Hand-over note: visit to the state vocational training authority

The authority equips technical colleges with handling cells, where students teach a robot to take parts from a machine and set them on a table. It will tender for a six-axis articulated robot arm on a floor pedestal, 100 a year for four years.

**Work**
- 5 kg including the gripper, its centre up to 100 mm in front of the tool face and 50 mm to the side. The structure must bear 150 N at the tool face.
- At least 850 mm from the base axis to the tool face. The shoulder axis stands at least 450 mm above the floor, to work over their tables.
- The arm turns at least 300° about its base axis, at 200°/s or more. Repeatability is ±0.1 mm.

**Room**
- The upper arm and forearm pass a 240 mm slot in the guarding. Nothing fixed stands more than 280 mm behind the base axis.
- At most 70 kg with the pedestal.

**Safety and upkeep**
- Students stand close: no leads or hoses outside the moving arm, except the gripper's own. Every axis holds when power fails.
- IP40, indoors.
- College technicians do the yearly drive adjustment with the arm on its pedestal. Changing batteries must not lose its position.

**Given interfaces**
- Tool face to ISO 9409-1-40-4-M6, ready for four suction cups with M6 stems. The gripper needs switched air and two sensor inputs.
- M12 floor anchors, 140 by 240 mm.
- Their cabinet has 200 V servo drives for 1,700 W of motors in all. Two 20 mm cables with size 16B plugs come up from a floor duct behind the pedestal. Air is 6 bar in 4 mm tube.

**Money and means**

The lowest compliant bid wins, so works cost should stay under €8,000 without the cabinet. We have machining, sheet metal, welding, painting and assembly. Our regular suppliers cover castings, forgings, mouldings, extrusions, printed parts, rubber, electronics and drive components.

**Design reasoning**

**What the shoulder has to hold**

I fix the distances first, because every torque follows from them. The shoulder axis lies 59 mm in front of the base axis. The upper arm is 390 long, and the forearm 418, its axis 42 above the elbow. From wrist centre to tool face is 101. Stretched out, that gives 59 + 390 + √(418² + 42²) + 101 = 970 mm.

I estimate the links with their drives at 7 kg for the upper arm, 3 for the elbow, 4 for the forearm and 2 for the wrist. Together they put about 68 N m on the shoulder. The load at its worst offset adds 5 × 9.81 × 1.02 = 50, so J2 holds 118 N m. With 150 N at the tool face it sees 150 × 0.911 + 68 = 205 N m. The same sums give J3 50 N m, J4 and J5 about 11, and J6 2.5. J1 carries no weight, but it turns about 10 kg m². Reaching 200°/s in 0.3 s takes 10 × 3.49 / 0.3 = 116 N m.

Planetary gearheads would be cheaper than strain wave units. But three arcminutes of play is 0.85 mm at 970 mm, against the ±0.1 asked. I take strain wave units with their own crossed roller bearings.

The cabinet feeds 1,700 W, which I split 400, 600, 400 and three times 100:

- J1: size 32, with a 24:40 belt. 1.27 × 133 × 0.8 = 135 N m for 116.
- J2: size 25. The motor gives 1.91 × 121 × 0.7 = 162, with more loss at the higher ratio, and the reducer allows 140 on average and 217 at starts, for 118 and 205.
- J3: size 20, 61 N m for 50.
- J4: size 17, 21 for 11.
- J5: size 14, 14 for 11.
- J6: size 14, 9 for 2.5.

Size 32 at J2 would last longer, but it weighs 2.3 kg more and its ring is 142 across instead of 110. I draw size 25, and its life stays open.

**Getting through a 240 mm slot**

A motor in line with the elbow reducer would start 75 from the arm's middle and end at 189. The slot allows 120. So the motors of J2 to J5 lie inside the links and drive by toothed belts. The elbow is then 208 wide over everything and the shoulder 205.

I also weigh links set side by side against forks. Side by side saves a bearing per joint, but one reducer bearing takes all the tilting, and drive and harness crowd the same side. In a fork, the reducer sits in one ear and a hollow trunnion with a thin ball bearing in the other. At the elbow, 150 N sideways gives 78 N m over a span of 108 mm, about 0.7 kN on the ball bearing, and the harness passes through a 46 mm bore. The forks win at J2, J3 and J5. The outer ring of each ball bearing floats, so the reducer alone locates the link.

**Links without dies**

The mass limit rules out iron for the moving links. Dies for five aluminium links, at an assumed €30,000 each, would add €375 to each of 400 arms, and these hollow shapes need cores anyway. I choose sand castings in A356, heat treated to T6, each cored, with 2 mm left on machined faces. The upper arm's tube has 5 mm walls. Taken as a plain box 106 deep and 82 wide, it sees about 4 MPa at 205 N m, so casting and stiffness set the wall.

The covers and the elbow cap would need six moulds, perhaps €150 an arm. Sintered PA12 needs none. Its walls are 2.5 mm, and collars at the screws squeeze a 2 mm foam gasket to 1.3. The forearm cover is symmetrical, so one shape serves both sides.

Lids, motor plates, harness guard and valve carrier are laser-cut S235. Trunnions and the J6 adapter are turned 6061, the pulleys 7075 with milled teeth, and the cable sleeves acetal. The tool disc is 3 mm 5052 with four slots for the suction cups.

**When the turret runs away**

The turret turns ±166°, and a stop must catch it at full speed: ½ × 10 × 4.14² = 86 J. The buffer and the spring of the arm turn that into some 25 kN by my estimate, which a crash trial must prove. The stop pin and its foot are one block of 42CrMo4, let into the base's roof, so the pocket takes the blow and two screws only hold the block down. The pocket's end sees 25,000 / (28 × 7.5) = 119 MPa. Grey iron has no stretch to spare there, so the base is ductile iron.

A turret lug 16 mm wide would be the weakest member. It would bend at the rim with 25,000 × 14 / (17.5 × 16² / 6) = 469 MPa and take a set, as A356-T6 yields at about 165. With students close by that won't do, so the lug is 32 mm wide at full height and sees 469 / 4 = 117 MPa. It costs 4° of turn each way. A small web eases the corner at its root. The 12 mm pin then governs: 25,000 × 6.4 / 170 = 941 MPa, where hardened 42CrMo4 yields at 750 to 900. It must grow to 14 mm, and its buffer with it. After such a blow, block and buffer are renewed, and lug and base are checked for cracks.

J2 and J3 meet rubber or polyurethane buffers about 2.5° past their range. J4, J5 and J6 are limited by the controller only.

**Standing on the floor**

The pedestal is a welded 180 mm square tube with 5 mm walls, between a 12 mm foot and a 24 mm top. A tilting moment of 223 N m turns the tube's top by 223,000 × 179 / (210,000 × 1.79 × 10⁷) ≈ 0.00001 rad, or 0.01 mm at the tool. The pedestal lifts the base 215, which puts the shoulder at 532.

Straight plugs at the rear would need a 65 mm cable bend beyond the 237 that the hoods reach. Side-entry hoods with elbow glands turn the cables down to a clamp on the pedestal instead.

**Leads through turning joints**

The harness rises through the hollow J1 reducer, then through the J2 and J3 trunnions, the hollow J4 unit and the J5 trunnion. Rubber-lined clips hold it between joints. J3 turns it 87.5° each way over 310 mm of free length, and J4 180° over 520 mm. The valve sits in the elbow, and its air comes out under the forearm beside a four-pole sensor socket. Two plugs in the elbow part the wrist leads.

Motors with brakes and encoders, reducers, belts, bearings, seals, valve and connectors are bought.

**Building and upkeep**

The J1 reducer is screwed to the turret, and both go into the base. Then come upper arm, elbow, forearm and wrist. In each fork the reducer goes in first, then the trunnion with its bearing, then motor and belt. The harness is drawn in as the links join, and the covers close before the supply cables are plugged in.

Each of the five motors with a belt sits on a plate that slides 3 mm to tension it. A slack belt cuts the arm off from its brake. Before J2 or J3 is slackened, one at a time, the gripper must come off and the forearm must lie on a trestle, and the manual must say so. The four J1 plate screws lie behind the pedestal, over a hatch. To change the J1 motor the arm must be lifted off, and two dowels bring it back to its place. The encoder cells sit on their own side hatch, so they are changed with the encoders powered.

**Check against the brief**

- 5 kg at the stated offset: met on the average limits, with J2 at 118 of 140 N m. That is above the reducer's rated 87, so long work at full stretch shortens its life. J3 and J5 also pass their rated 44 and 10. These lives must be worked out from the colleges' duty before release; J2 may need size 32.
- 150 N at the tool face: met at J2 for short loads, as 205 of 217 N m leaves room for links 17% heavier than I estimate. They must be weighed. J3 sees 97 against a repeated limit of 96, a slight miss. The reducer's momentary limit is about 165 N m, so J3 bears the 150 N as a rare load at rest. I must ask the authority whether it also comes in motion; if so, J3 needs the next reducer size. The link castings are to be tested.
- Reach: met, 970 mm for 850. Shoulder height: met, 532 mm for 450.
- Base turn and speed: met, 332° for 300 and 237°/s for 200.
- Repeatability: to be tested.
- Mass: estimated at 60 kg, to be weighed.
- Slot: met, 208 mm of 240. Rear limit: met, 237 mm of 280.
- Leads inside: met as far as the forearm outlet. Harness life is to be tested.
- Holding without power: met at J2, whose brake holds 1.9 × 121 = 230 N m for 118. The other five motors have brakes too, whose hold is to be tested.
- IP40: to be tested.
- Adjustment on the pedestal: safe only with the forearm on a trestle. This stays open: J2 and J3 need a lock, or the authority must agree to the trestle. Battery change: met.
- Tool face (four M6 on 40 mm), suction cups (four 6.6 mm slots), switched air in 4 mm tube, two sensor inputs, anchors (140 by 240 mm), two 16B plugs and 1,700 W: met.
- Works cost: not costed, so €8,000 isn't shown. Sand castings, sintered covers and laser-cut sheet need no steel dies or moulds, but sintering may cost more than the €150 it saves. All pieces must be priced before the bid.

The first castings must be cut open at the turret's lower ear and the forearm's lower side, where I am least sure of sound metal.

design.py (build123d, millimetres) builds the pieces and their assembly, and ends with product, the parts list, where each made piece names the folder of its shop programs. Its other words: bodies: what moves as one, the first standing still; joins: how the copies of a body hold; joints: a tree, each at 0 in the pose drawn; stops: copies that meet at the end of a range; couples: gears, screws, belts and cables; cables: drawn only; order: each copy with the way it comes from, and how far; show: about six seconds of the product at work; stands: false if it is held, hung or bolted down; mounted: what a wall, door or bench holds; yearly: how many are made in a year; spec: the ratings, loads, sizes and flows of such a product; drives: what moves each axis; tools: tool points with their payload. Part 1 of 5:

FILE: design.py
"""Six-axis articulated robot arm, 5 kg, on a pedestal."""

import functools
import math
from bisect import bisect
from collections import namedtuple
from itertools import accumulate

from build123d import *


# ---------------------------------------------------------------- axes and pose
# A link is drawn as seen from the side: X along it, Y up, Z across, toward the belt side.
PEDESTAL_H = 215
J2_XY = (-59, 317)
UPPER_ARM, ELBOW_OFFSET, FOREARM = 390, 42, 418
ARM_LEAN, FOREARM_DIP, WRIST_DIP = 36.5, 17.5, 40.5

# ---------------------------------------------------------------- common sizes
STOCK, CORE_R = 2, 2.5  # on the machined faces of castings; on the edges of their cores
LEAD_IN = 0.5  # chamfer on pilots and seats
EDGE_BREAK = 0.5  # chamfer on the cut edges that a hand meets
PILOT_PLAY, RING_PLAY = 0.03, 0.07  # off the diameter of a spigot, and of a ring in its seat
PRESS, SLIP = 0.02, 0.02  # a seat is that much under, or over, its pin or its bearing
IRON_PRESS = 0.008  # the lighter press of a dowel in iron, which gives less than aluminium
BEARING_FIT, BEARING_FLOAT = 0.01, 0.5  # a trunnion's spigot over its bearing's bore; room behind the outer ring, so that the reducer alone locates the link
TRUNNION_PLAY = 0.6  # round a trunnion's flange: it centres on its bearing before its screws are tightened, so the two ears needn't be in line
DOWEL, DOWEL_PLAY, DOWEL_SOCKET = (3, 8), 0.05, 5  # clocks each reducer: pressed half its length into the link, it slips into a socket of that depth in the reducer
ZERO_PIN_D, ZERO_PIN_DEPTH, ZERO_NOTCH = 3, 5, (2, 4)  # J1, J2, J3 and J5 are zeroed by a pin through two reamed holes, J4 and J6 by two notches in line
PITCH = {3: 0.5, 4: 0.7, 5: 0.8, 6: 1.0, 10: 1.5}
CLEAR = {3: 3.4, 4: 4.5, 5: 5.5, 6: 6.6, 10: 11}
HEAD = {3: (5.5, 2.5), 4: (7, 3), 5: (8.5, 4), 6: (10, 5), 10: (16, 8)}  # ISO 4762: head, key
BUTTON = {3: (5.7, 1.65, 2), 4: (7.6, 2.2, 2.5), 6: (10.5, 3.3, 4)}  # ISO 7380: head, height, key
COUNTERSUNK = {6: (13.44, 4)}  # ISO 10642: head, key
WASHER = {3: (3.2, 7, 0.5), 4: (4.3, 9, 0.8), 10: (10.5, 20, 2)}  # ISO 7089

# ---------------------------------------------------------------- bought drive parts
# Hat-type strain wave units. z = 0 lies between the bearing ring (above) and the circular spline (below). stagger: the first screw's place, in pitches.
Gear = namedtuple("Gear", "size ring ring_h body body_h pilot ring_pcd body_pcd ring_count body_count stagger screw shaft bore key shoulder tip grams")
GEAR1 = Gear(32, 142, 24, 115, 18, 85, 132, 100, 12, 16, 0.5, 5, 45, 36, 5, -25, -48.5, 4400)
GEAR2 = Gear(25, 110, 18, 90, 14, 60, 102, 77, 12, 16, 0, 4, 14, 0, 5, 23, 37.5, 2100)
GEAR3 = Gear(20, 90, 16, 75, 12, 50, 84, 62, 12, 16, 0, 3, 10, 0, 3, 20, 34.5, 1300)
GEAR4 = Gear(17, 80, 14, 64, 10, 45, 74, 54, 12, 16, 0, 3, 25, 19, 3, -20.5, -36, 800)
GEAR5 = Gear(14, 70, 12, 54, 9, 36, 64, 44, 8, 8, 0, 3, 6, 0, 2, 16, 24, 550)
GEAR_PILOT_H, GEAR_LID, GEAR_PLAY = 4, 4, 0.06
# AC servo motors with absolute encoders. z = 0 is the flange's face; the shaft points up.
Motor = namedtuple("Motor", "frame length cap flange pilot pcd count screw shaft reach key grams")
MOTOR_400 = Motor(60, 114, 24, 7, 50, 70, 4, 5, 14, 30, 5, 1600)
MOTOR_600 = MOTOR_400._replace(length=148, grams=2300)
MOTOR_100 = Motor(40, 95, 18, 5, 30, 46, 2, 4, 8, 25, 3, 640)
MOTOR_J6 = MOTOR_100
MOTOR_PILOT_H, MOTOR_SHOULDER, PLUG_H = 2.5, 3, 5
Bearing = namedtuple("Bearing", "bore outside width shoulder")
BEARING2, BEARING3, BEARING5 = Bearing(70, 90, 10, 85), Bearing(55, 72, 9, 68.5), Bearing(40, 52, 7, 50)  # 6814, 6811, 6808
SEAL1, SEAL4 = (150, 170, 7), (80, 90, 5)  # shaft, seat, width
SEAL_LIP = 0.4  # a lip is that much under its shaft, on a side

# ---------------------------------------------------------------- belt stages
Tooth = namedtuple("Tooth", "pitch cord depth groove tip back width flange rise hub set_screw")
HTD5 = Tooth(5, 0.57, 2.2, 1.6, 0.7, 1.6, 12, 1.5, 3, 9, (4, 5))
HTD3 = Tooth(3, 0.38, 1.2, 0.9, 0.45, 1.1, 6, 1.5, 2, 7, (3, 4))
BELT_PLAY = 0.5  # beside the belt
Pulley = namedtuple("Pulley", "tooth teeth bore key hub")
PINION_400 = Pulley(HTD5, 24, MOTOR_400.shaft, MOTOR_400.key, 30)
PINION_100 = Pulley(HTD3, 24, MOTOR_100.shaft, MOTOR_100.key, 19)
PINION5 = PINION_100._replace(teeth=30)
WHEEL1 = Pulley(HTD5, 40, GEAR1.shaft, GEAR1.key, 60)
WHEEL2 = Pulley(HTD5, 24, GEAR2.shaft, GEAR2.key, 0)
WHEEL3 = Pulley(HTD5, 24, GEAR3.shaft, GEAR3.key, 0)
WHEEL4 = Pulley(HTD3, 40, GEAR4.shaft, GEAR4.key, 36)
WHEEL5 = Pulley(HTD3, 22, GEAR5.shaft, GEAR5.key, 0)
BELTS = {1: (PINION_400, WHEEL1, 375), 2: (PINION_400, WHEEL2, 355), 3: (PINION_400, WHEEL3, 440), 4: (PINION_100, WHEEL4, 210), 5: (PINION5, WHEEL5, 396)}
BELT_LIFT, J1_BELT_LIFT = 17.5, 8  # from the motor's flange
# Motor plates slide along X: a spring gauge, hooked round the motor, sets the belt's tension while the screws are tightened.
Plate = namedtuple("Plate", "length width corner slot_x slot_y screw rows")
PLATE_400, PLATE_100 = Plate(62, 84, 8, 16, 36.5, 4, (1, 0, -1)), Plate(42, 60, 6, 9, 25, 3, (1, -1))
PLATE_T, PLATE_TRAVEL = 5, 3
MOTOR_ROOM, WINDOW_R = 1.5, 5.5  # a motor's window is milled with its pad, and leaves that room on its sides over the whole travel
# Seen from the far side: start is the first screw's angle, ear_zero and hub_zero are those of the zero pin's holes in the two links.
Trunnion = namedtuple("Trunnion", "gear bearing flange bore count start ear_zero hub_zero")
TRUNNION2 = Trunnion(GEAR2, BEARING2, 6, 60, 6, 0, 270, 0)  # upper arm upright
TRUNNION3 = Trunnion(GEAR3, BEARING3, 5, 46, 6, 30, 0, 270)  # forearm square to it
TRUNNION5 = Trunnion(GEAR5, BEARING5, 4, 33, 4, 45, 0, 0)  # wrist straight
Sleeve = namedtuple("Sleeve", "outside bore length flange pcd")
SLEEVE1, SLEEVE4, SLEEVE_FLANGE_T = Sleeve(34, 30, 76, 64, 55), Sleeve(18, 15, 52, 42, 34), 3
MOUTH = 1.5  # chamfer where cables enter a bore
# A rubber-lined clip on each side of every joint grips the harness, so that no twist or pull reaches a plug
Clip = namedtuple("Clip", "bore screw reach rise")
CLIP2, CLIP3, ELBOW_CLIP, CLIP4, FOREARM_CLIP, CLIP5 = Clip(15, 4, 20, 12), Clip(13, 3, 14, 11), Clip(5.5, 3, 9, 19.5), Clip(10, 3, 11, 9), Clip(10, 3, 11, 8), Clip(6.5, 3, 10, 5)
CLIP_T, FLAT_CLIP_T, CLIP_GRIP, CLIP_THREAD = 1.5, 1, 0.5, 8  # grip: the bundle is that much over the clip's bore
SPACER_L, SPACER_STUD, SPACER_HEX = 23, 6, 5.5  # M3
# Buffers, met about 2.5 degrees past each end of J2 and J3
STOP_D, BUFFER = 14, (13.5, 19, 8)  # a stop pin, and the polyurethane sleeve that is stretched onto it: bore, outside, length
RAIL, RAIL_STRIP, RAIL_SCREWS, RAIL_THREAD = (54, 12, 6), (80, 2), [(-34, 0), (34, 0)], 7  # rubber pad on a steel strip


def pitch_d(pulley):
    return pulley.teeth * pulley.tooth.pitch / math.pi


def centres(axis):
    """The distance between the two pulleys that a stock belt gives."""
    pinion, wheel, length = BELTS[axis]
    run = length - math.pi * (pitch_d(pinion) + pitch_d(wheel)) / 2
    return round((run + math.sqrt(run**2 - 2 * (pitch_d(wheel) - pitch_d(pinion)) ** 2)) / 4, 1)


def polar(radius, angle, centre=(0, 0)):
    return (centre[0] + radius * math.cos(math.radians(angle)), centre[1] + radius * math.sin(math.radians(angle)))


def circle_of(pcd, count, start=0, centre=(0, 0)):
    return [polar(pcd / 2, start + 360 * k / count, centre) for k in range(count)]


def corners(x, y, centre=(0, 0)):
    return [(centre[0] + i * x, centre[1] + j * y) for i, j in ((1, 1), (-1, 1), (-1, -1), (1, -1))]


def rounded_box(x0, x1, y0, y1, r):
    """The four corner circles of a rectangle."""
    return [(x1 - r, y1 - r, r), (x0 + r, y1 - r, r), (x0 + r, y0 + r, r), (x1 - r, y0 + r, r)]


def box_about(centre, length, width, r):
    return rounded_box(centre[0] - length / 2, centre[0] + length / 2, centre[1] - width / 2, centre[1] + width / 2, r)


def motor_window(motor, centre, upright=False):
    """The plate slides along X, or along Y if upright."""
    across = motor.frame + 2 * MOTOR_ROOM
    return box_about(centre, across + PLATE_TRAVEL * (not upright), across + PLATE_TRAVEL * upright, WINDOW_R)


def ring_spots(gear, centre=(0, 0)):
    return circle_of(gear.ring_pcd, gear.ring_count, gear.stagger * 360 / gear.ring_count, centre)


def body_spots(gear, centre=(0, 0)):
    return circle_of(gear.body_pcd, gear.body_count, gear.stagger * 360 / gear.body_count, centre)


def trunnion_spots(trunnion, centre=(0, 0)):
    return circle_of(trunnion.gear.ring_pcd, trunnion.count, trunnion.start, centre)


def motor_spots(motor):
    return circle_of(motor.pcd, motor.count, 45)


def plate_spots(plate, rows=(1, -1)):
    return [(row * plate.slot_x, side * plate.slot_y) for row in rows for side in (1, -1)]


def dowel_spots(gear, centre=(0, 0)):
    return [polar(gear.body_pcd / 2, (gear.stagger + 0.5) * 360 / gear.body_count, centre)]


def zero_spots(trunnion, angle, centre=(0, 0)):
    return [polar((trunnion.gear.ring_pcd - ZERO_PIN_D) / 2, angle, centre)]


def ledge(point, angle):
    """The seat of a buffer rail: X across the link, Z off the seat at that angle."""
    return Plane(origin=(*point, 0), x_dir=(0, 0, 1), z_dir=(*polar(1, angle), 0)).location


# ---------------------------------------------------------------- pedestal
PEDESTAL_TUBE, PEDESTAL_WALL, PEDESTAL_R = 180, 5, 10
TOP_PLATE, TOP_PLATE_T, TOP_PLATE_R = 200, 24, 4
TOP_OPENING_D = 80
FOOT_PLATE, FOOT_PLATE_T, FOOT_PLATE_R = (200, 290), 12, 15
ANCHORS, ANCHOR_D, DRAIN_D = corners(70, 120), 14, 40
TUBE_LENGTH = PEDESTAL_H - TOP_PLATE_T - FOOT_PLATE_T
BASE_BOLTS = corners(75, 80)
BASE_DOWELS, BASE_DOWEL, BASE_DOWEL_SUNK = [(0, 80), (0, -80)], (8, 20), 12  # the arm goes back on them in the same place
CLAMP_Y, CLAMP_Z = 36, PEDESTAL_H - 104
CLAMP_W, CLAMP_SPAN, CLAMP_DEPTH, CLAMP_FOOT, CLAMP_HOLE_Y = 22, 46, 44, 20, 36
SUPPLY_D, CLAMP_CABLES = 20, [(10, 21), (-10, 31)]  # across the clamp, and off the tube
INSERT_T, INSERT_SQUEEZE, INSERT_SLIT = 20, 1, 1
SHEET_T, SHEET_R = 2, 2

# ---------------------------------------------------------------- base
BASE_H, BASE_R_LOW, BASE_R_TOP, BASE_WALL = 167, 91, 95, 7
FOOT_HALF, FOOT_H, FOOT_CHAMFER = 95, 12, 11
BOLT_SEATS, BOLT_SEAT_D, BOLT_SEAT_H = corners(79, 109), 80, 6
BOX_X, BOX_HALF, BOX_Z, BOX_CEILING = 148, 68, 10, 160
BOX_WALL, FLOOR_TOP, DECK_LOW, DECK_TOP, COLLAR_Z, COLLAR_BORE, DECK_SEAT_D = 6, 18, 44, 54, 154, 162, 120
J1_MOTOR = (centres(1), 0)
J1_WINDOW = motor_window(MOTOR_400, J1_MOTOR)
J1_PLATE_ROWS = (0, -1)  # the two rear rows of slots: all four screws lie behind the pedestal, over the belt hatch
J1_PLATE_SCREWS = [(J1_MOTOR[0] - x, y) for x, y in plate_spots(PLATE_400, J1_PLATE_ROWS)]
FLOOR_RECESS = rounded_box(-66, BOX_X + 30, -64.5, 64.5, 11)
FLOOR_OPENING = rounded_box(-56, 141, -54, 54, 11)
FLOOR_HALF, FLOOR_SEAM = 64, TOP_PLATE / 2 + 1
FLOOR_PLATE = [(FLOOR_SEAM - 3, FLOOR_HALF - 3, 3), (-54, FLOOR_HALF - 11, 11), (-54, 11 - FLOOR_HALF, 11), (FLOOR_SEAM - 3, 3 - FLOOR_HALF, 3)]
BELT_HATCH = rounded_box(FLOOR_SEAM + 0.5, BOX_X, -FLOOR_HALF, FLOOR_HALF, 3)
FLOOR_SCREWS, BELT_HATCH_SCREWS = ([(x, y) for x in row for y in (-59, 59)] for row in ((-48, 85), (125,)))
CABLE_WINDOW_XY, CABLE_WINDOW, GROMMET_WALL = (81, 49), (42, 20, 5), 1.5  # one on each side, wholly outside the sweep of the J1 ring and its screws
CABLE_WINDOW_SPOTS = [(CABLE_WINDOW_XY[0], side * CABLE_WINDOW_XY[1]) for side in (1, -1)]
WINDOW_ANGLE = math.degrees(math.atan2(CABLE_WINDOW_XY[1], CABLE_WINDOW_XY[0]))
GUARD_Z, GUARD_BORE, GUARD_POST_R, GUARD_POST_ANGLES = DECK_LOW - SPACER_L - SHEET_T, SLEEVE1.outside + 2, 53, (67.5, 135)
GUARD_POSTS = [polar(GUARD_POST_R, side * angle) for angle in GUARD_POST_ANGLES for side in (1, -1)]
GUARD = [(50, 20, 6), (31, 47.5, 6), (-37.5, 47.5, 6), (-37.5, -47.5, 6), (31, -47.5, 6), (50, -20, 6)]
FLAT_ROWS = {1: (4, 6, 4), -1: (5, 6, 5, 4)}  # the leads in the flat clips on the signal and the power side, from the outside inward
FLAT_REACH = GUARD_POST_R * math.sin(math.radians(GUARD_POST_ANGLES[0] - WINDOW_ANGLE))
# On the rear face, X runs away from the viewer and Y up.
REAR_OPENING, DECK_EDGE = rounded_box(-59, 59, 36, 152, 5), BASE_WALL + 3  # the deck ends that far inside the rear face
REAR_PLATE, REAR_PLATE_T = rounded_box(-BOX_HALF + 1, BOX_HALF - 1, BOX_Z + 1, BASE_H - 1, 6), 4
REAR_SCREWS = [(x, y) for x in (-48, 0, 48) for y in (26, 157)]
CONNECTORS = [(0, 131), (0, 60)]  # power, signal
CONNECTOR_HOLES, CONNECTOR_CUTOUT = (51.5, 16), (86, 35)  # size 16B bulkhead housing
CONNECTOR_L, CONNECTOR_W, CONNECTOR_FLANGE, CONNECTOR_FLANGE_T, SOCKET_H, HOOD_TOP = 94, 43, 113, 4, 24, 85
INSERT_BACK = 5  # the modules end that far inside the housing, which leaves 20 for the cores to turn before the J1 motor
HOOD_FIELD, HOOD_FIELD_Z = (11, 11, 0.5), 56  # the sunk field for a label on the hood's end
PEG_X, PEG_Z, PEG_D = 36, (15, 31), 5
GLAND_X, GLAND_Z, GLAND_D, GLAND_L, GLAND_TILT = 82, 60, 26, 26, 20
AIR_INLET, EARTH_SPOT, AIR_PITCH = (-46, 96), (0, 96), 1
LUG_T, LUG_L = 1, 11  # earth lug
DECK_EARTH_SPOT, DECK_EARTH_THREAD = (-48, 50), 9  # on the deck's rear edge
OUTER_EARTH_ANGLE, OUTER_EARTH_Z = -60, 35  # the screw on the drum that takes the cell's bonding wire
STOP_X = 117  # far enough out for the pin's sleeve to clear the cast corners of the turret's cheeks
STOP_PIN = (12, 18, 1)  # diameter, height, root radius
J1_BUFFER = (11.5, 20, 17)  # its polyurethane sleeve: bore, outside, length
STOP_FOOT, STOP_FOOT_T, STOP_PLAY, STOP_SCREWS = (28, 100, 6.5), 7.5, 0.1, [(0, 41), (0, -41)]  # let flush into the roof
STOP_POCKET = box_about((STOP_X, 0), *STOP_FOOT)
STOP_BOSS_X, STOP_BOSS_Z = STOP_X - 30, 150.5  # the bosses run forward into the collar, which takes the blow from them
STOP_BOSSES = [box_about((STOP_BOSS_X, side * 53), 98, 40, 6) for side in (1, -1)]  # under the roof, from each wall to beside the J1 motor
J1_ZERO = (80, 56)
BOARD, BOARD_T, BOARD_HOLES, BOARD_PLUG = (42, 84), 1.6, corners(16.5, 37.5), (6, -34)
CELL_HOLDERS, HOLDER_PEGS, HOLDER_PEG_D = [(-9.5, -22), (9.5, -22)], [(-6, 2.75), (6, 49.2)], 2.6  # AA holders, from the plus pad
BOARD_POST, BOARD_POST_D = 6, 4.2
# On the battery hatch, X runs to the front, Y down and Z into the base.
HATCH_XZ, HATCH, HATCH_WINDOW, HATCH_SCREWS = (106, 106), (70, 102, 5), (46, 88, 3), corners(29, 36)

# ---------------------------------------------------------------- covers
# An outline is a chain of circles (x, y, r) joined by tangents; a negative r is a hollow.
GASKET_T, GASKET_GAP, GASKET_W = 2, 1.3, 4  # foam as cut, as squeezed, and its width
COVER_WALL, COVER_FULLNESS, COVER_COLLAR_D = 2.5, 2.7, 5.6
COVER_BOSS_D, COVER_BOSS_H, COVER_RECESS_D, COVER_THREAD = 9.6, 5, 6.5, 8
COVER_HOLE_D = 3.6  # ISO 273 coarse for M3: it takes up the scatter of a sintered cover over its length
SEAT_EDGE, SEAT_RIM, FOREARM_RIM = 0.5, 9, 7.5  # a casting's rim outside its cover's outline, and inside it
SHOULDER_OUTLINE = [(*J2_XY, 62.5), (-215, 180, -144), (-9, 150, 61), (-190, 190, 243)]
SHOULDER_COVER_H, SHOULDER_CROWN, SHOULDER_COVER_Y, SHOULDER_TUCK = 27, 46, 180, (102, 15, 60)  # tuck: radius at the rim, slope, height
SHOULDER_FACET = ((-112, 296, 17), (-34, 226, 27), (-76, 228, 15))  # three points of the flat that creases the cover's front
SHOULDER_SCREWS = [*(polar(58.5, a, J2_XY) for a in (45, 135, 225)), (30, 282), (48.5, 192), (-68.5, 205)]
J3_XY = (UPPER_ARM, 0)
FORK_END = (221, -14)
ELBOW_OUTLINE = [(*FORK_END, 52), (*J3_XY, 52.5), (240, 738, -700)]
ELBOW_COVER_H, ELBOW_CROWN = 27, 42
ELBOW_FACET, ELBOW_FACET_FROM = ((390, 49, 11), (320, 43, 11), (390, 37, 23)), 310  # the flat along the cover's front edge, above that x
ELBOW_END_SCREWS, ELBOW_EAR = [polar(48.5, 6, J3_XY), polar(47.5, 186, FORK_END)], (13, 9)  # their ears stand out of the cover's ends: diameter, height
ELBOW_SCREWS = [*(polar(48.5, a, J3_XY) for a in (45, -45)), (310, -54.5), *(polar(47.5, a, FORK_END) for a in (225, 140)), (310, 37), *ELBOW_END_SCREWS]
PLUG_D, PLUG_HEAD, PLUG_MARK, PLUG_RECESS_D, PLUG_RECESS = 16, 2.5, 4, 22, 2
PLUG_HOLE_D, PLUG_STEM_D, PLUG_STEM = 10, 9.6, 3
FOREARM_OUTLINE = [(0, 0, 38), (175, 110, 161), (232, -33, 8), (232, 33, 8), (175, -110, 161)]
FOREARM_CROWN = [(0, 0, 12), (165, 140, 154), (208, -8, 5), (208, 8, 5), (165, -140, 154)]
FOREARM_COVER_H = 18
BLISTER, BLISTER_Z, BLISTER_H, BLISTER_CROWN, BLISTER_BLEND = [(98, 0, 26), (194, 0, 37)], 6, 20, 21, 25
FOREARM_FACET = ((239, 0, 8), (239, 30, 8), (210, 0, 26))  # the ramp that ends the blister at the rear
COVER_HUB = (23, 21, 4)  # over the J5 axis: radius, height, edge
FOREARM_SCREWS = [(x, side * y) for x, y in ((36, 36.5), (130, 43.5), (228, 37)) for side in (1, -1)]

# ---------------------------------------------------------------- turret
J1_Z = DECK_TOP + GEAR1.body_h
NECK_SEAT, RING_RECESS = J1_Z + GEAR1.ring_h, 2
NECK_R, NECK_BORE_R, NECK_FLANGE_R, NECK_FLANGE_TOP, SEAL_LAND_Y, NECK_THREAD = 74, 67, 60, 113, 150, 13
RIM_R, RIM_LOW, RIM_TOP = 103, BASE_H + 1, 178
STOP_LUG_X = -STOP_X - 4  # the lug's tip reaches past the pin's axis
STOP_LUG, STOP_LUG_HALF = [(STOP_LUG_X, RIM_LOW - STOCK), (-70, RIM_LOW - STOCK), (-70, 201), (STOP_LUG_X, 177)], 16
STOP_WEB_X, STOP_WEB_HALF, STOP_WEB_TOP = STOP_LUG_X + 2, 22, 175  # spreads the lug's root into the rim at 45 degrees
# Rows: place along the body, its two edges in the side view, its half width, and how full its section is.
TURRET_SKIRT = [(172, -99, 96, 70, 2.1), (186, -91, 86, 68, 2.3), (200, -79, 70, 66, 2.7), (228, -65, 60, 62, 3), (253, -53, 50, 56, 3.2)]
TURRET_POUCH = [(176, -86, 0, 46, 2.5), (200, -72, 0, 44, 2.5), (228, -58, 0, 38, 2.5), (244, -50, 0, 32, 2.5)]
SADDLE_Y, TURRET_WALL, EAR_IN, EAR_SEAT = 254, 6, 44, 74
SHOULDER_HALF = 42
J2_SEAT = SHOULDER_HALF + GEAR2.body_h
MOTOR_PAD, BAY_HALF = 62, 55  # turret and upper arm
J2_MOTOR = polar(centres(2), -60.5, J2_XY)
J2_PAD, J2_WINDOW = box_about(J2_MOTOR, PLATE_400.width + 2, PLATE_400.length + 4, 7), motor_window(MOTOR_600, J2_MOTOR, upright=True)
J2_VAULT, J2_WINDOW_FLOOR = box_about(J2_MOTOR, 52, 70, 4), BAY_HALF - 4  # the saddle is cored thinner over the motor
J2_PLATE_SCREWS = corners(PLATE_400.slot_y, PLATE_400.slot_x, J2_MOTOR)
TURRET_CABLE_WINDOW = rounded_box(-62, -20, 190, 240, 9)
J2_RAILS = [ledge((35, SADDLE_Y), 90), ledge(polar(69, 243, J2_XY), 153)]  # for the arm's back, and for its lug
TURRET_TRUNK_ANGLE = -83  # from J2 to where the harness leaves the turret's window

# ---------------------------------------------------------------- upper arm
ARM_R, ARM_WALL, ARM_BOSS_R, ARM_HUB_WALL = 60, 5, 53, 10
ARM_TUBE = [(-ARM_R, -ARM_R, ARM_R, 40, 4), (25, -65, 53, 40, 4), (55, -68, 40, 40, 4), (95, -69, 37, 41, 4), (150, -69, 37, 49, 4), (190, -67, 36, 56, 4), (222, -62, 33, 58, 4)]
GATE_FLAT = 1 - ARM_R
FORK_IN, FORK_WEB, FORK_SEAT, CROTCH_R = 50, 56, 75, 118
ELBOW_HALF = 47
J3_SEAT = ELBOW_HALF + GEAR3.body_h
J3_MOTOR = polar(centres(3), 184.5, J3_XY)
J3_PAD, J3_WINDOW = box_about(J3_MOTOR, PLATE_400.length + 4, PLATE_400.width + 2, 7), motor_window(MOTOR_400, J3_MOTOR)
J3_PLATE_SCREWS = corners(PLATE_400.slot_x, PLATE_400.slot_y, J3_MOTOR)
ARM_CABLE_WINDOW = [(*FORK_END, 42.5), (FORK_END[0] + 4, FORK_END[1], 41)]
ARM_LUG, ARM_LUG_HALF = [polar(50, 47), polar(74.5, 47), polar(75, 43), (85, 28)], 20  # stops J2 forward
J3_RAIL = ledge((282, 38.5), 64.5)  # for the forearm's underside
J3_STOP, J3_STOP_Z = (298.2, -42.6), 68  # a pin in the far ear, for the elbow housing's wing
ARM_TRUNK_ANGLE = 184  # from J3 to where the harness leaves the arm's window
ARM_CLIP_SCREW = polar(CLIP3.reach, ARM_TRUNK_ANGLE + 90, polar(174, ARM_TRUNK_ANGLE, J3_XY))  # far down the arm, so that J3 has a long free length
ARM_STOP_BOSS = [(*J3_STOP, 14), (291, -22, 6)]
ARM_CLIP_BOSS, ARM_CLIP_BOSS_Z = [(*ARM_CLIP_SCREW, 6), (ARM_CLIP_SCREW[0] - 3, -54, 8)], BAY_HALF + 2  # a tongue in the far window

# ---------------------------------------------------------------- elbow housing
NOSE_X, REAR_X, CAP_X, ELBOW_HUB_WALL, ELBOW_BOSS_R, ELBOW_FLANGE = -86, 55, 88, 9, 43, 7
ELBOW_BODY = [(NOSE_X - STOCK, -7, 90, 48, 2), (-81, -10, 90, 48, 2), (-74, -21, 90, 47.5, 2.2), (-66, -41, 90, 46.5, 2.6), (-48, -54, 90, 45, 2.9), (0, -60, 90, 45, 3), (30, -60, 89, 45, 3), (REAR_X + STOCK, -59, 85, 45, 3)]
ELBOW_ROOM = [(-55, -40, 84, 40, 2.9), (-45, -48, 85, 40, 2.9), (0, -55, 85, 40, 3), (30, -55, 84, 40, 3), (REAR_X - ELBOW_FLANGE, -54, 81, 40, 3)]
ELBOW_LUGS, ELBOW_LUG = (-72, 39), (20, 14, 84, 97, 10)  # root, top, from, to, half width
CAP_BODY, CAP_EDGE = [(REAR_X + GASKET_GAP, -59, 85, 45, 3), (66, -58, 83, 44, 3), (CAP_X, -57, 81, 43, 3)], 15
CAP_BOSS_H = 3
J4_X, BULKHEAD_T, NOSE_ROOM_D = -75, 8, 83
BULKHEAD_X = J4_X + GEAR4.body_h
ELBOW_WING, ELBOW_WING_Z = rounded_box(37, REAR_X + STOCK + 1, 60, 85, 3), 46.5  # on the far side; stops J3 opening
STAND, STAND_R, STAND_CHANNEL, STAND_FLOOR, STAND_SCREWS, STAND_THREAD = (59, 26, 30), 6, 39, 4, [(-12, 0), (12, 0)], 9
# On the elbow's end faces, X runs away from the viewer and Y up.
J4_XY = (0, ELBOW_OFFSET)
J4_MOTOR = (0, ELBOW_OFFSET - centres(4))
STAND_POSTS, STAND_POST_THREAD = corners(PLATE_100.slot_y, PLATE_100.slot_x), 8
STAND_SPOTS = [(J4_MOTOR[0] + x, J4_MOTOR[1] + y) for x, y in STAND_SCREWS]
J4_NOTCH_R = 48  # on the far side of the seam
BULKHEAD_SEAT = [(*J4_XY, 30.5), (-19.5, -19, 11), (19.5, -19, 11)]
ELBOW_WINDOW = [(*J4_XY, 32), (0, 56, 22), (*J4_XY, 32), (-23, -30, 9), (23, -30, 9)]
CAP_SCREWS = [(side * x, y) for x, y in ((23, 75), (40.5, 20), (24, -48)) for side in (1, -1)]
CARRIER_SCREWS = [(-36, 46), (36, 46)]
# The carrier is a Z: its low shelf points forward and holds the two leads from the base, its high one points into the cap and holds the wrist harness.
CARRIER_W, CARRIER_EAR, CARRIER_BENDS = 58, 10, (12.5, 57)  # the flat ends at those heights
LOW_SHELF_Y, HIGH_SHELF_Y = CARRIER_BENDS[0] - SHEET_R, CARRIER_BENDS[1] + SHEET_R + SHEET_T  # their upper faces
LOW_SHELF_L, HIGH_SHELF_L, LOW_CLIP_Z, HIGH_CLIP_Z = 30, 12.5, -25, 8  # from the rear face
# Side by side on it: the power socket, the valve and the signal socket, each on two screws. All that leads to the wrist faces the cap.
UNIT_Y, UNIT_PITCH, UNIT_L, UNIT_HOLES, UNIT_THREAD = 35, 21, 42, 17, 6
UNIT_X = {"power": -UNIT_PITCH, "valve": 0, "signal": UNIT_PITCH}
LOW_CLIP_SCREWS = [side * (UNIT_PITCH - ELBOW_CLIP.reach) for side in (-1, 1)]
# Two-row crimp connectors with a latch: 16 poles at a pitch of 3 for power, 24 poles at a pitch of 2 for signals
SOCKET_BODY, SOCKET_DEPTH, SOCKET_FLANGE, SOCKET_NOSE, UNIT_CUT_PLAY = (10, 27), 14, 11, 3, 0.3
WRIST_PLUG, WRIST_PLUG_L, WRIST_PLUG_SUNK, LATCH, PLUG_KEY = (8, 25), 14, 7, (3, 6), (1.5, 3)
VALVE, VALVE_PORT_D, VALVE_PORT_H, COIL_PLUG = (14, 15), 8, 3, (6, 5)  # width and depth
VALVE_INLET_Y, VALVE_COIL_Y, VALVE_OUTLET_Y, VALVE_EXHAUST_Y = 44, 25, 41.5, 29  # the first two in front, the others toward the cap
SILENCER, DUCT_BORE, DUCT_MOUTH, DUCT_GAP = (7, 13), 10, 6, 0.5  # the valve vents through the cap

# ---------------------------------------------------------------- forearm and wrist
FOREARM_END = FOREARM + J4_X - GEAR4.ring_h + RING_RECESS
FOREARM_TUBE = [(196, -43, 43, 38, 3), (240, -47, 47, 46, 3), (290, -47.5, 47.5, 47, 2.6), (322, -48, 48, 48, 2), (FOREARM_END + STOCK, -48, 48, 48, 2)]
FOREARM_ROOM = [(205, -38, 38, 28, 3), (240, -41, 41, 32, 3), (270, -42, 42, 41, 2.8), (FOREARM_END - 14, -42, 42, 42, 2)]
FOREARM_SEAT, FOREARM_BAY, FOREARM_PAD, FOREARM_BORE, FOREARM_THREAD = 50, 33, 39, 60, 8
WRIST_GAP, WRIST_BOSS_GAP, WRIST_BOSS_R, WRIST_CROTCH_X, FOREARM_POCKET_X = 38.5, 32.5, 43, 76, 90
WRIST_HALF, WRIST_R, WRIST_NECK_R, WRIST_FRONT, WRIST_HUB_WALL, WRIST_ROOM = 31, 35, 32, 46, 6, 45
WRIST_MOUTH_W, WRIST_MOUTH_R, WRIST_MOUTH_DEPTH = 44, 6.5, 30  # milled square for the J6 motor; it is cored round, so that an even neck feeds the lower side of the casting
WRIST_MOUTH = box_about((0, 0), WRIST_MOUTH_W, WRIST_MOUTH_W, WRIST_MOUTH_R)
WRIST_OUTLINE, WRIST_WALL = [(0, 0, WRIST_R), (33, 0, 28)], 5.5  # its tail holds the J6 motor's brake and encoder, between the ears
# A steel tie presses two slit rubber sleeves, 0.5 under their leads, into the notches of the J6 motor
J6_TIE_X, J6_TIE, J6_TIE_HEAD, LEAD_SLEEVE, LEAD_SLEEVE_SQUEEZE = 20, (4.6, 0.3), (5, 2.5), (7, 10), 0.3
J5_SEAT = WRIST_HALF + GEAR5.body_h
J5_MOTOR = (centres(5), 0)
J5_PAD, J5_WINDOW = box_about(J5_MOTOR, PLATE_100.length + 6, PLATE_100.width + 4, 7), motor_window(MOTOR_100, J5_MOTOR)
J5_PLATE_SCREWS = corners(PLATE_100.slot_x, PLATE_100.slot_y, J5_MOTOR)
FOREARM_CABLE_WINDOW = rounded_box(118, 226, -33, 33, 12)
AIR_PAD_X, AIR_PAD_Y, AIR_PAD_L, AIR_PAD_HALF = 207, -57, 30, 20
AIR_OUTLET, TOOL_SOCKET = (AIR_PAD_X, 9), (AIR_PAD_X, -9)  # the socket lies behind the air outlet
J4_LOOP_X, J4_LOOP_R = 124, 32  # the wrist harness makes a loose loop round the J5 motor before it is clipped
FOREARM_CLIP_SCREW, J5_CLIP_SCREW = (187, FOREARM_CLIP.reach - J4_LOOP_R), (62, -12)
# On the wrist's front, X runs toward the viewer and Y up.
ADAPTER_D, ADAPTER_T, ADAPTER_SINK, O_RING = 73, 8, (6, 3.2), (38, 1)
O_RING_SEAT = (40.5, 0.8)
ADAPTER_SCREWS = [polar(28, a) for a in (72, 108, 252, 288)]
ADAPTER_DOWELS, FLANGE_DOWELS = [(0, 27.5), (0, -27.5)], [(-17, 0)]
CUP_FLANGE_T, CUP_D, CUP_L, CUP_PILOT, CUP_PILOT_H, CUP_OUTPUT_D, CUP_RECESS_D = 7, 56, 32, 38, 2, 42, 11  # size 14 cup unit
CUP_SCREWS, CUP_OUTPUT_SCREWS = circle_of(65, 6), circle_of(23, 6, 30)
# An end screw draws the J6 wave generator against a spacer on the shaft's shoulder; its hub stands 0.6 past the shaft
WAVE_HUB_L, WAVE_WASHER, SHAFT_THREAD = 17.6, (3.2, 12, 1), 8
WAVE_SPACER_D, WAVE_SPACER_BORE, WAVE_SPACER_L = 14, MOTOR_J6.shaft + 0.1, ADAPTER_T - MOTOR_SHOULDER
WAVE_SPACER_KEYWAY = (MOTOR_J6.key + 0.2, 5.4)  # width, and reach from the axis
FLANGE_D, FLANGE_T, FLANGE_RECESS, FLANGE_SINK, FLANGE_SPIGOT_H = 50, 14, (25, 4), (7.5, 8), 2  # ISO 9409-1-40-4-M6
TOOL_SCREWS, TOOL_PIN, TOOL_PIN_D, TOOL_PIN_DEPTH = circle_of(40, 4, 45), (20, 0), 6, 7
TOOL_PIN_PLAY = 0.01  # the flange's hole is 6 H7, and the pin stays in the tool
DISC_D, DISC_T, DISC_SLOTS = 112, 3, (41, 20, 6.6, 4)  # slots for suction cups: radius, length, width, count

# ---------------------------------------------------------------- where the links lie
FLIP, ALONG_X, AGAINST_X = Rot(180, 0, 0), Rot(0, 90, 0), Rot(0, -90, 0)
UPRIGHT = Rot(90, 0, 0)
BASE_AT = Pos(0, 0, PEDESTAL_H)
REAR = Plane.YZ.offset(BOX_X).location
FAR_WALL = Pos(HATCH_XZ[0], BOX_HALF, HATCH_XZ[1]) * UPRIGHT * Rot(0, 0, 180)
DRUM_LEAN = math.atan2(BASE_R_TOP - BASE_R_LOW, BASE_H + STOCK - FOOT_H)
ON_DRUM = Rot(0, 0, OUTER_EARTH_ANGLE) * Pos(BASE_R_LOW + (OUTER_EARTH_Z - FOOT_H) * math.tan(DRUM_LEAN), 0, OUTER_EARTH_Z) * Rot(0, 90 + math.degrees(DRUM_LEAN), 0)
TURRET_AT = BASE_AT * UPRIGHT
ARM_AT = TURRET_AT * Pos(*J2_XY) * Rot(0, 0, 90 - ARM_LEAN)
ELBOW_AT = ARM_AT * Pos(*J3_XY) * Rot(0, 0, FOREARM_DIP + ARM_LEAN - 90)
FOREARM_AT = ELBOW_AT * Pos(-FOREARM, ELBOW_OFFSET)
WRIST_AT = FOREARM_AT * Rot(0, 0, WRIST_DIP - FOREARM_DIP)
FRONT_AT = WRIST_AT * Pos(-WRIST_FRONT, 0) * AGAINST_X
CUP_AT = FRONT_AT * Pos(0, 0, ADAPTER_T)
FLANGE_AT = CUP_AT * Pos(0, 0, CUP_L + 1)
TOOL_AT = FLANGE_AT * Pos(0, 0, FLANGE_T)


# ================================================================ shapes that several pieces use
def outline(circles, grow=0.0, z=0.0):
    """The closed line of arcs and tangents that runs anticlockwise round a chain of circles."""
    discs = [(Vector(x, y, z), r + grow) for x, y, r in circles]
    pairs = list(zip(discs, discs[1:] + discs[:1]))
    normals = [math.atan2((b - a).Y, (b - a).X) - math.acos((p - q) / (b - a).length) for (a, p), (b, q) in pairs]
    way, edges = lambda angle: Vector(math.cos(angle), math.sin(angle)), []
    for ((a, p), (b, q)), before, after in zip(pairs, normals[-1:] + normals, normals):
        sweep = (after - before) % math.tau if p > 0 else -((before - after) % math.tau)
        edges.append(Edge.make_three_point_arc(a + way(before) * p, a + way(before + sweep / 2) * p, a + way(after) * p))
        edges.append(Edge.make_line(a + way(after) * p, b + way(after) * q))
    return Wire(edges)


def grown(circles, by):
    return [(x, y, r + by) for x, y, r in circles]


def prism(circles, z0, z1, grow=0.0):
    return Solid.extrude(Face(outline(circles, grow, z0)), (0, 0, z1 - z0))


def disc(d, z0, z1, centre=(0, 0)):
    return Solid.make_cylinder(d / 2, abs(z1 - z0), Plane(origin=(*centre, min(z0, z1))))


def slab(x=(-600, 600), y=(-600, 600), z=(-600, 600)):
    return Solid.make_box(x[1] - x[0], y[1] - y[0], z[1] - z[0], Plane(origin=(x[0], y[0], z[0])))


def turned(profile):
    return Solid.revolve(Face(Wire.make_polygon([(r, 0, z) for r, z in profile])), 360, Axis.Z)


def eased(core):
    """A core with its edges rounded, which leaves fillets in the casting."""
    return core.solid().fillet(CORE_R, core.edges())


def both_sides(shape):
    return [shape, shape.mirror(Plane.XY)]


def cheek(circles, half):
    """The crowned block under two covers, with draft from the parting line."""
    side = Solid.make_loft([outline(circles, SEAT_EDGE + 0.04 * half * rise, half * t) for t, rise in ((0, 1), (0.5, 0.62), (1, 0))])
    return side.fuse(side.mirror(Plane.XY))


def dome(rim, crown, height, n=COVER_FULLNESS, z=0.0):
    """A pillow that rises from one outline to a smaller one."""
    levels = [(1 - math.cos(math.radians(a)) ** (2 / n), math.sin(math.radians(a)) ** (2 / n)) for a in (0, 7, 18, 32, 47, 61, 73, 82)]
    (inward, upward), sections = levels[-1], []
    for t, h in levels:
        sections.append(outline([tuple(p + (q - p) * t / inward for p, q in zip(a, b)) for a, b in zip(rim, crown)], z=z + height * h / upward))
    return Solid.make_loft(sections)


def hollow_of(rim, crown, height, n=COVER_FULLNESS, z=0.0):
    """The room under a pillow's wall."""
    return dome(grown(rim, -COVER_WALL), grown(crown, -COVER_WALL / 4), height - COVER_WALL + 0.2, n, z - 0.2)


def section(x, y0, y1, half_width, n, slope=0.0):
    """The outline across X at x. n: 2 an ellipse, 3 full, 6 nearly square. Both halves lean in from the parting line by slope."""
    y, half, lean, edges = (y0 + y1) / 2, (y1 - y0) / 2, slope * half_width, []
    for high in (half_width, -half_width):
        turns = [k * math.pi / 400 for k in range(401)]
        rise = [abs(math.sin(t)) ** (2 / n) if 0 < k < 400 else 0 for k, t in enumerate(turns)]
        fine = [Vector(x, y + (half - lean * r) * math.copysign(abs(math.cos(t)) ** (2 / n), math.cos(t)), high * r) for t, r in zip(turns, rise)]
        run = [0, *accumulate((b - a).length for a, b in zip(fine, fine[1:]))]
        spots = [(bisect(run, s := run[-1] * k / 12) - 1, s) for k in range(1, 12)]
        points = [fine[0], *(fine[i] + (fine[i + 1] - fine[i]) * ((s - run[i]) / (run[i + 1] - run[i])) for i, s in spots), fine[-1]]
        ways = [Vector(0, -lean, way * high).normalized() * (run[-1] / 12) for way in (1, -1)]
        edges.append(Edge.make_spline(points, ways, parameters=list(range(13)), scale=False))
    return Wire(edges)


def rounded(row, depth, how):
    """Rows that close an end over depth: a "barrel" about Z, or "flat" with an edge of that radius."""
    x, y0, y1, half_width, n = row
    y, rows = (y0 + y1) / 2, []
    for f in (0.12, 0.2, 0.3, 0.4, 0.5, 0.6, 0.7, 0.8, 0.87, 0.93, 0.97, 0.99, 1):
        fy, fz, edge = (f, 1 - (1 - f) ** 4 * 1.3, 0) if how == "barrel" else (1, 1, abs(depth) * (1 - f))
        rows.append((x + depth * (1 - math.sqrt(1 - f * f)), y + (y0 - y) * fy + edge, y + (y1 - y) * fy - edge, half_width * fz - edge, n))
    return rows


def even(rows):
    """Rows at even steps, on curves that pass through the given ones and never overshoot them."""
    steps = [math.hypot(b[0] - a[0], max(abs(v - u) for u, v in zip(a[1:4], b[1:4]))) for a, b in zip(rows, rows[1:])]
    rates = [[(v - u) / h for u, v in zip(a, b)] for a, b, h in zip(rows, rows[1:], steps)]
    slopes = [rates[0], *([2 * p * q / (p + q) if p * q > 0 else 0 for p, q in zip(a, b)] for a, b in zip(rates, rates[1:])), rates[-1]]
    out, count = [], min(max(round(sum(steps) / 9), 14), 30)
    for i in range(count):
        s, k = i * sum(steps) / (count - 1), 0
        while k < len(steps) - 1 and s > steps[k]:
            s, k = s - steps[k], k + 1
        t, h = s / steps[k], steps[k]
        out.append([(1 + 2 * t) * (1 - t) ** 2 * a + t * (1 - t) ** 2 * h * p + t * t * (3 - 2 * t) * b + t * t * (t - 1) * h * q for a, b, p, q in zip(rows[k], rows[k + 1], slopes[k], slopes[k + 1])])
    return out


def body(rows, wall=0.0, start=None, end=None, draft=1.2, at=Plane.XY):
    """A smooth solid along X through rows; with wall, the room inside it. start, end: (depth, how) closes that end."""
    rows = [(x, y0 + wall, y1 - wall, half_width - wall, n) for x, y0, y1, half_width, n in rows]
    for way, how in ((1, start), (-1, end)):
        first, rest = (rows[0], rows[1:]) if way > 0 else (rows[-1], rows[-2::-1])
        first = (first[0] + way * (wall if how else -bool(wall)), *first[1:])
        rows = ((rounded(first, way * (how[0] - wall), how[1]) if how else [first]) + rest)[::way]
    return Solid.make_loft([at * section(*row, math.tan(math.radians(draft))) for row in even(rows)])


def holes(spots, d, top, depth, at=Location()):
    """Plain holes from the level top downward."""
    return [disc(d, top - depth, top, spot).moved(at) for spot in spots]


def tapped(spots, d, top, depth, at=Location()):
    """Blind tapped holes from the level top downward; the drill goes three pitches deeper."""
    core, floor = (d - PITCH[d]) / 2, top - depth - 3 * PITCH[d]
    hole = turned([(0, top), (d / 2, top), (d / 2, top - depth), (core, top - depth), (core, floor), (0, floor)])
    return [hole.moved(at * Pos(*spot)) for spot in spots]


def seat(d, top, floor, centre=(0, 0), at=Location()):
    """A round seat with a lead-in."""
    r = d / 2
    return turned([(0, top + 1), (r + LEAD_IN, top + 1), (r + LEAD_IN, top), (r, top - LEAD_IN), (r, floor), (0, floor)]).moved(at * Pos(*centre))


def far(spots):
    """The same places, seen from the far side."""
    return [(x, -y, *rest) for x, y, *rest in spots]


def rim_at(part, axis, level):
    """The outer edges of the flat faces that lie across an axis at a level."""
    return ShapeList(edge for face in part.faces().filter_by(axis).filter_by_position(axis, level - 0.01, level + 0.01) for edge in face.outer_wire().edges())

def ear_cuts(trunnion, centre, face, ring_seat, inside, cover_screws):
    """A fork's two ears: the reducer's seat in the near one, the trunnion's and the zero pin's in the far one, and the covers' screws."""
    gear, (far_centre,), depth = trunnion.gear, far([centre]), ring_seat - inside + 0.1
    bores = [seat(gear.ring, face, ring_seat, centre), seat(gear.ring + TRUNNION_PLAY, face, ring_seat, far_centre, FLIP), disc(gear.body + 1, -ring_seat - 1, ring_seat + 1, centre)]
    bores += holes(zero_spots(trunnion, trunnion.ear_zero, far_centre), ZERO_PIN_D, ring_seat, depth, FLIP)
    threads = holes(ring_spots(gear, centre), gear.screw, ring_seat, depth) + holes(trunnion_spots(trunnion, far_centre), gear.screw, ring_seat, depth, FLIP)
    return bores + threads + tapped(cover_screws, 3, face, COVER_THREAD) + tapped(far(cover_screws), 3, face, COVER_THREAD, FLIP)


def hub_cuts(trunnion, half, wall):
    """A link's hub between two ears: pilot, bolt circle and dowel for the reducer; on the far side the bearing's seat and the zero pin's hole."""
    gear, bearing = trunnion.gear, trunnion.bearing
    bores = [seat(gear.pilot, half, 0), seat(bearing.outside + SLIP, half, half - bearing.width - BEARING_FLOAT, at=FLIP), disc(bearing.shoulder, -half, half - wall)]
    pins = holes(dowel_spots(gear), DOWEL[0] - PRESS, half, wall + 1) + holes(zero_spots(trunnion, trunnion.hub_zero), ZERO_PIN_D, half, ZERO_PIN_DEPTH, FLIP)
    return bores + pins + holes(body_spots(gear), CLEAR[gear.screw], half, wall + 1)


def with_ledge(gap, at):
    """The gap of a fork, with a flat seat for a buffer rail left standing in it."""
    edge, half = RAIL[1] / 2, RAIL_STRIP[0] / 2 + 1
    return gap - slab(y=(-20, edge), z=(-16, 0)).moved(at) + slab(x=(-half, half), y=(-edge - 4, edge + 1), z=(0, 20)).moved(at)


def drafted(points, half):
    """A lug's side view, drawn out to both sides with draft."""
    with BuildPart() as lug:
        with BuildSketch():
            Polygon(*points, align=None)
        extrude(amount=half, both=True, taper=2)
    return lug.part


# ================================================================ cast links: skin, room inside, machined piece
@functools.cache
def base_skin():
    lean = math.tan(math.radians(1.2))
    with BuildPart() as skin:
        with BuildSketch(Plane.XZ):  # foot
            with Locations((0, FOOT_H / 2)):
                Rectangle(2 * FOOT_HALF * (1 + lean), FOOT_H + 2 * STOCK + 2 * FOOT_HALF * lean)
        extrude(amount=FOOT_HALF, both=True, taper=1.2)
        with BuildSketch(Plane.XY):
            Rectangle(*2 * [(2 * FOOT_HALF - FOOT_CHAMFER) * math.sqrt(2)], rotation=45)
        extrude(amount=3 * FOOT_H, both=True, mode=Mode.INTERSECT)
        with BuildSketch(Plane.XZ):  # drum
            Polygon((0, FOOT_H), (BASE_R_LOW, FOOT_H), (BASE_R_TOP, BASE_H + STOCK), (0, BASE_H + STOCK), align=None)
        revolve(axis=Axis.Z)
        with BuildSketch(Plane.XZ):  # rear box
            with Locations((0, (BOX_Z + BASE_H) / 2)):
                Rectangle(BOX_X + STOCK + BOX_HALF * lean, BASE_H - BOX_Z + 2 * (STOCK + BOX_HALF * lean), align=(Align.MIN, Align.CENTER))
        extrude(amount=BOX_HALF, both=True, taper=1.2)
    return skin.part


@functools.cache
def base_room():
    """Belt room under the deck, motor and neck room above it"""
    low, top, inside = BASE_R_LOW - BASE_WALL, BASE_R_TOP - BASE_WALL, BOX_X - BASE_WALL
    pilot, collar, under, over = GEAR1.pilot / 2 - STOCK, COLLAR_BORE / 2 - STOCK, DECK_LOW - STOCK, DECK_TOP + STOCK
    box = rounded_box(30, inside, BOX_WALL - BOX_HALF, BOX_HALF - BOX_WALL, 4)
    with BuildPart() as room:
        with BuildSketch(Plane.XY.offset(FLOOR_TOP)):
            Circle(low)
            add(Face(outline(box)))
        extrude(amount=under - FLOOR_TOP)
        fillet(room.edges().filter_by(Plane.XY), CORE_R)
        with BuildSketch(Plane.XZ):
            Polygon((0, under), (pilot, under), (pilot, over), (low + 1, over), (top, COLLAR_Z - 6), (collar, COLLAR_Z), (collar, BASE_H + 8), (0, BASE_H + 8), align=None)
        revolve(axis=Axis.Z)
        add(eased(prism(box, over, BOX_CEILING)).cut(*[eased(prism(boss, STOP_BOSS_Z, BASE_H)) for boss in STOP_BOSSES]))
        add([prism(FLOOR_OPENING, 0, FLOOR_TOP + 1, -STOCK), prism(FLOOR_RECESS, -10, BOX_Z - STOCK, -STOCK) & slab(x=(-600, BOX_X + 8))])
        slot = [(BOX_X + 4 if x > J1_MOTOR[0] else x, y, r - STOCK) for x, y, r in J1_WINDOW]  # open to the rear
        add([prism(window, under - 1, over + 1) for window in (*[box_about(spot, *CABLE_WINDOW) for spot in CABLE_WINDOW_SPOTS], slot)])
        add([prism(REAR_OPENING, -DECK_EDGE, 8).moved(REAR), prism(box_about((0, 0), *HATCH_WINDOW), -4, BOX_WALL + 1).moved(FAR_WALL)])
    return room.part


def make_base():
    with BuildPart() as base:
        add(base_skin())
        add(base_room(), mode=Mode.SUBTRACT)
        add([slab(z=(-50, 0)), slab(z=(BASE_H, 300)), slab(x=(BOX_X, 300))], mode=Mode.SUBTRACT)  # faced: foot, top, rear
        add([prism(FLOOR_RECESS, -1, BOX_Z), slab(x=(FOOT_HALF + 2, 300), z=(-1, BOX_Z)), prism(FLOOR_OPENING, 0, DECK_LOW), prism(J1_WINDOW, DECK_LOW - 1, DECK_TOP + STOCK + 1)], mode=Mode.SUBTRACT)
        add(holes(BOLT_SEATS, BOLT_SEAT_D, FOOT_H + BOLT_SEAT_H, BOLT_SEAT_H), mode=Mode.SUBTRACT)
        under_box = rim_at(base, Axis.Z, BOX_Z).filter_by(lambda edge: abs(edge.center().Y) > BOX_HALF - 0.1)
        chamfer({*rim_at(base, Axis.Z, BASE_H), *rim_at(base, Axis.X, BOX_X), *under_box, *rim_at(base, Axis.Z, FOOT_H).filter_by(GeomType.LINE)}, EDGE_BREAK)
        add([seat(SEAL1[1], BASE_H, BASE_H - SEAL1[2]), disc(COLLAR_BORE, COLLAR_Z - 4, BASE_H), disc(DECK_SEAT_D, DECK_TOP, DECK_TOP + 5), seat(GEAR1.pilot, DECK_TOP, DECK_LOW - 1)], mode=Mode.SUBTRACT)
        add(holes(BASE_BOLTS, CLEAR[10], FOOT_H, FOOT_H) + holes(body_spots(GEAR1), CLEAR[GEAR1.screw], DECK_TOP, DECK_TOP - DECK_LOW), mode=Mode.SUBTRACT)
        add(holes(J1_PLATE_SCREWS, PLATE_400.screw, DECK_TOP + STOCK, DECK_TOP + STOCK - DECK_LOW) + holes(GUARD_POSTS, 3, DECK_TOP, DECK_TOP - DECK_LOW), mode=Mode.SUBTRACT)
        add(holes(BASE_DOWELS, BASE_DOWEL[0] + SLIP, 0, BASE_DOWEL[1] / 2, FLIP) + holes(dowel_spots(GEAR1), DOWEL[0] - IRON_PRESS, DECK_TOP, DECK_TOP - DECK_LOW), mode=Mode.SUBTRACT)
        add(holes([J1_ZERO], ZERO_PIN_D, BASE_H, ZERO_PIN_DEPTH) + tapped([DECK_EARTH_SPOT], 4, -DECK_EDGE, DECK_EARTH_THREAD, REAR), mode=Mode.SUBTRACT)
        add(holes(FLOOR_SCREWS + BELT_HATCH_SCREWS, 4, FLOOR_TOP + 1, FLOOR_TOP + 1 - BOX_Z), mode=Mode.SUBTRACT)
        add([prism(STOP_POCKET, BASE_H - STOP_FOOT_T, BASE_H + 1), *holes(STOP_SCREWS, 6, BASE_H, BASE_H - STOP_BOSS_Z, Pos(STOP_X, 0))], mode=Mode.SUBTRACT)
        add(holes(REAR_SCREWS, 4, 0, BASE_WALL + 1, REAR) + holes(HATCH_SCREWS, 4, BOX_WALL + 1, BOX_WALL + 1, FAR_WALL) + holes([(0, 0)], 4, 1, BASE_WALL + 3, ON_DRUM), mode=Mode.SUBTRACT)
    return base.part


UP_THE_TURRET = Plane(origin=(0, 0, 0), x_dir=(0, 1, 0), z_dir=(0, 0, 1))
UNDERSIDE = Rot(90, 0, 0)  # Z points down the J1 axis
POCKET_Y = SHOULDER_COVER_Y + 3


@functools.cache
def turret_skin():
    """Neck, rim, stop lug and skirt, and the block that the two ears are cut from."""
    foot, land = NECK_SEAT - RING_RECESS - STOCK, SEAL1[0] / 2 + STOCK
    web = [Wire.make_polygon([(x, y, z) for x, y in ((STOP_WEB_X + z, low), (-85, low), (-85, top), (STOP_WEB_X + z, top))]) for z, low, top in ((0, RIM_LOW - STOCK + 0.1, STOP_WEB_TOP), (STOP_WEB_HALF, RIM_LOW - 1.2, STOP_WEB_TOP - 1.2))]
    with BuildPart() as skin:
        with BuildSketch():
            Polygon((0, foot), (NECK_R, foot), (NECK_R, SEAL_LAND_Y), (land, SEAL_LAND_Y + 3), (land, RIM_LOW - 2 * STOCK), (RIM_R, RIM_LOW - 1.5), (RIM_R, RIM_TOP - 4), (RIM_R - 2, RIM_TOP - 2), (NECK_R - 4, RIM_TOP), (0, RIM_TOP), align=None)
        revolve(axis=Axis.Y)
        add(cheek(SHOULDER_OUTLINE, EAR_SEAT + STOCK) & slab(y=(RIM_LOW + 3, 600)))
        add(drafted(STOP_LUG, STOP_LUG_HALF))
        add(both_sides(Solid.make_loft(web, ruled=True)))
        add(body(TURRET_SKIRT, end=(6, "flat"), at=UP_THE_TURRET))
    return skin.part


@functools.cache
def turret_gap():
    return with_ledge(prism(rounded_box(-EAR_IN, EAR_IN, SADDLE_Y, 500, 3), -200, 200).moved(ALONG_X), J2_RAILS[1])


@functools.cache
def turret_room():
    """Neck bore, motor bay and the pockets under both covers"""
    out, foot = EAR_SEAT + 3 * STOCK, NECK_SEAT - RING_RECESS - 3 * STOCK
    pockets = [eased(prism(SHOULDER_OUTLINE, floor + STOCK, out + CORE_R + step, -SEAT_RIM - step) & slab(y=(low, 600))) for floor, low, step in ((MOTOR_PAD, POCKET_Y, 0), (J2_SEAT, SADDLE_Y, 0.5))]
    with BuildPart() as room:
        with BuildSketch():
            Polygon((0, foot), (NECK_FLANGE_R, foot), (NECK_FLANGE_R, NECK_FLANGE_TOP), (NECK_BORE_R, NECK_FLANGE_TOP + 7), (NECK_BORE_R, RIM_TOP - 10), (BAY_HALF + 4, RIM_TOP - 7), (BAY_HALF + 4, RIM_TOP), (0, RIM_TOP), align=None)
        revolve(axis=Axis.Y)
        add(eased(prism(SHOULDER_OUTLINE, -BAY_HALF, BAY_HALF, 2 - TURRET_WALL) & slab(y=(RIM_TOP - 1, SADDLE_Y - TURRET_WALL))))
        add(body(TURRET_POUCH, draft=0, at=UP_THE_TURRET))
        add(both_sides(pockets[0] + pockets[1]))
        add([disc(GEAR2.body + 1 - 2 * STOCK, -out, out, J2_XY), prism(J2_WINDOW, -out, out, -STOCK), eased(prism(J2_VAULT, 1 - BAY_HALF, BAY_HALF - 1)), prism(TURRET_CABLE_WINDOW, -out, 0)])
    return room.part


def make_turret():
    foot = NECK_SEAT - RING_RECESS
    with BuildPart() as turret:
        add(turret_skin())
        add(turret_gap(), mode=Mode.SUBTRACT)
        add(turret_room(), mode=Mode.SUBTRACT)
        add([*both_sides(slab(y=(RIM_TOP + 1, 600), z=(EAR_SEAT, 200))), slab(y=(0, foot))], mode=Mode.SUBTRACT)  # faced: cover seats, neck
        add((disc(300, -RIM_LOW, -SEAL_LAND_Y) - disc(SEAL1[0], -RIM_LOW, -SEAL_LAND_Y)).moved(UNDERSIDE), mode=Mode.SUBTRACT)  # seal land, underside of the rim
        chamfer(rim_at(turret, Axis.Y, RIM_LOW), EDGE_BREAK)
        add([seat(GEAR1.ring, -foot, -NECK_SEAT, at=UNDERSIDE), *tapped(ring_spots(GEAR1), GEAR1.screw, -NECK_SEAT, NECK_THREAD, UNDERSIDE)], mode=Mode.SUBTRACT)
        add([prism(J2_PAD, MOTOR_PAD, EAR_SEAT + 1), *holes(J2_PLATE_SCREWS, PLATE_400.screw, MOTOR_PAD, MOTOR_PAD - BAY_HALF + 1)], mode=Mode.SUBTRACT)
        add(both_sides(prism(J2_WINDOW, J2_WINDOW_FLOOR, EAR_SEAT + 1)), mode=Mode.SUBTRACT)
        add(ear_cuts(TRUNNION2, J2_XY, EAR_SEAT, J2_SEAT, EAR_IN, SHOULDER_SCREWS), mode=Mode.SUBTRACT)
        add(holes(RAIL_SCREWS, 4, 0, TURRET_WALL, J2_RAILS[0]) + tapped(RAIL_SCREWS, 4, 0, RAIL_THREAD, J2_RAILS[1]), mode=Mode.SUBTRACT)
        add(holes(far([J1_ZERO]), ZERO_PIN_D, -RIM_LOW, RIM_TOP - RIM_LOW, UNDERSIDE), mode=Mode.SUBTRACT)
    return turret.part
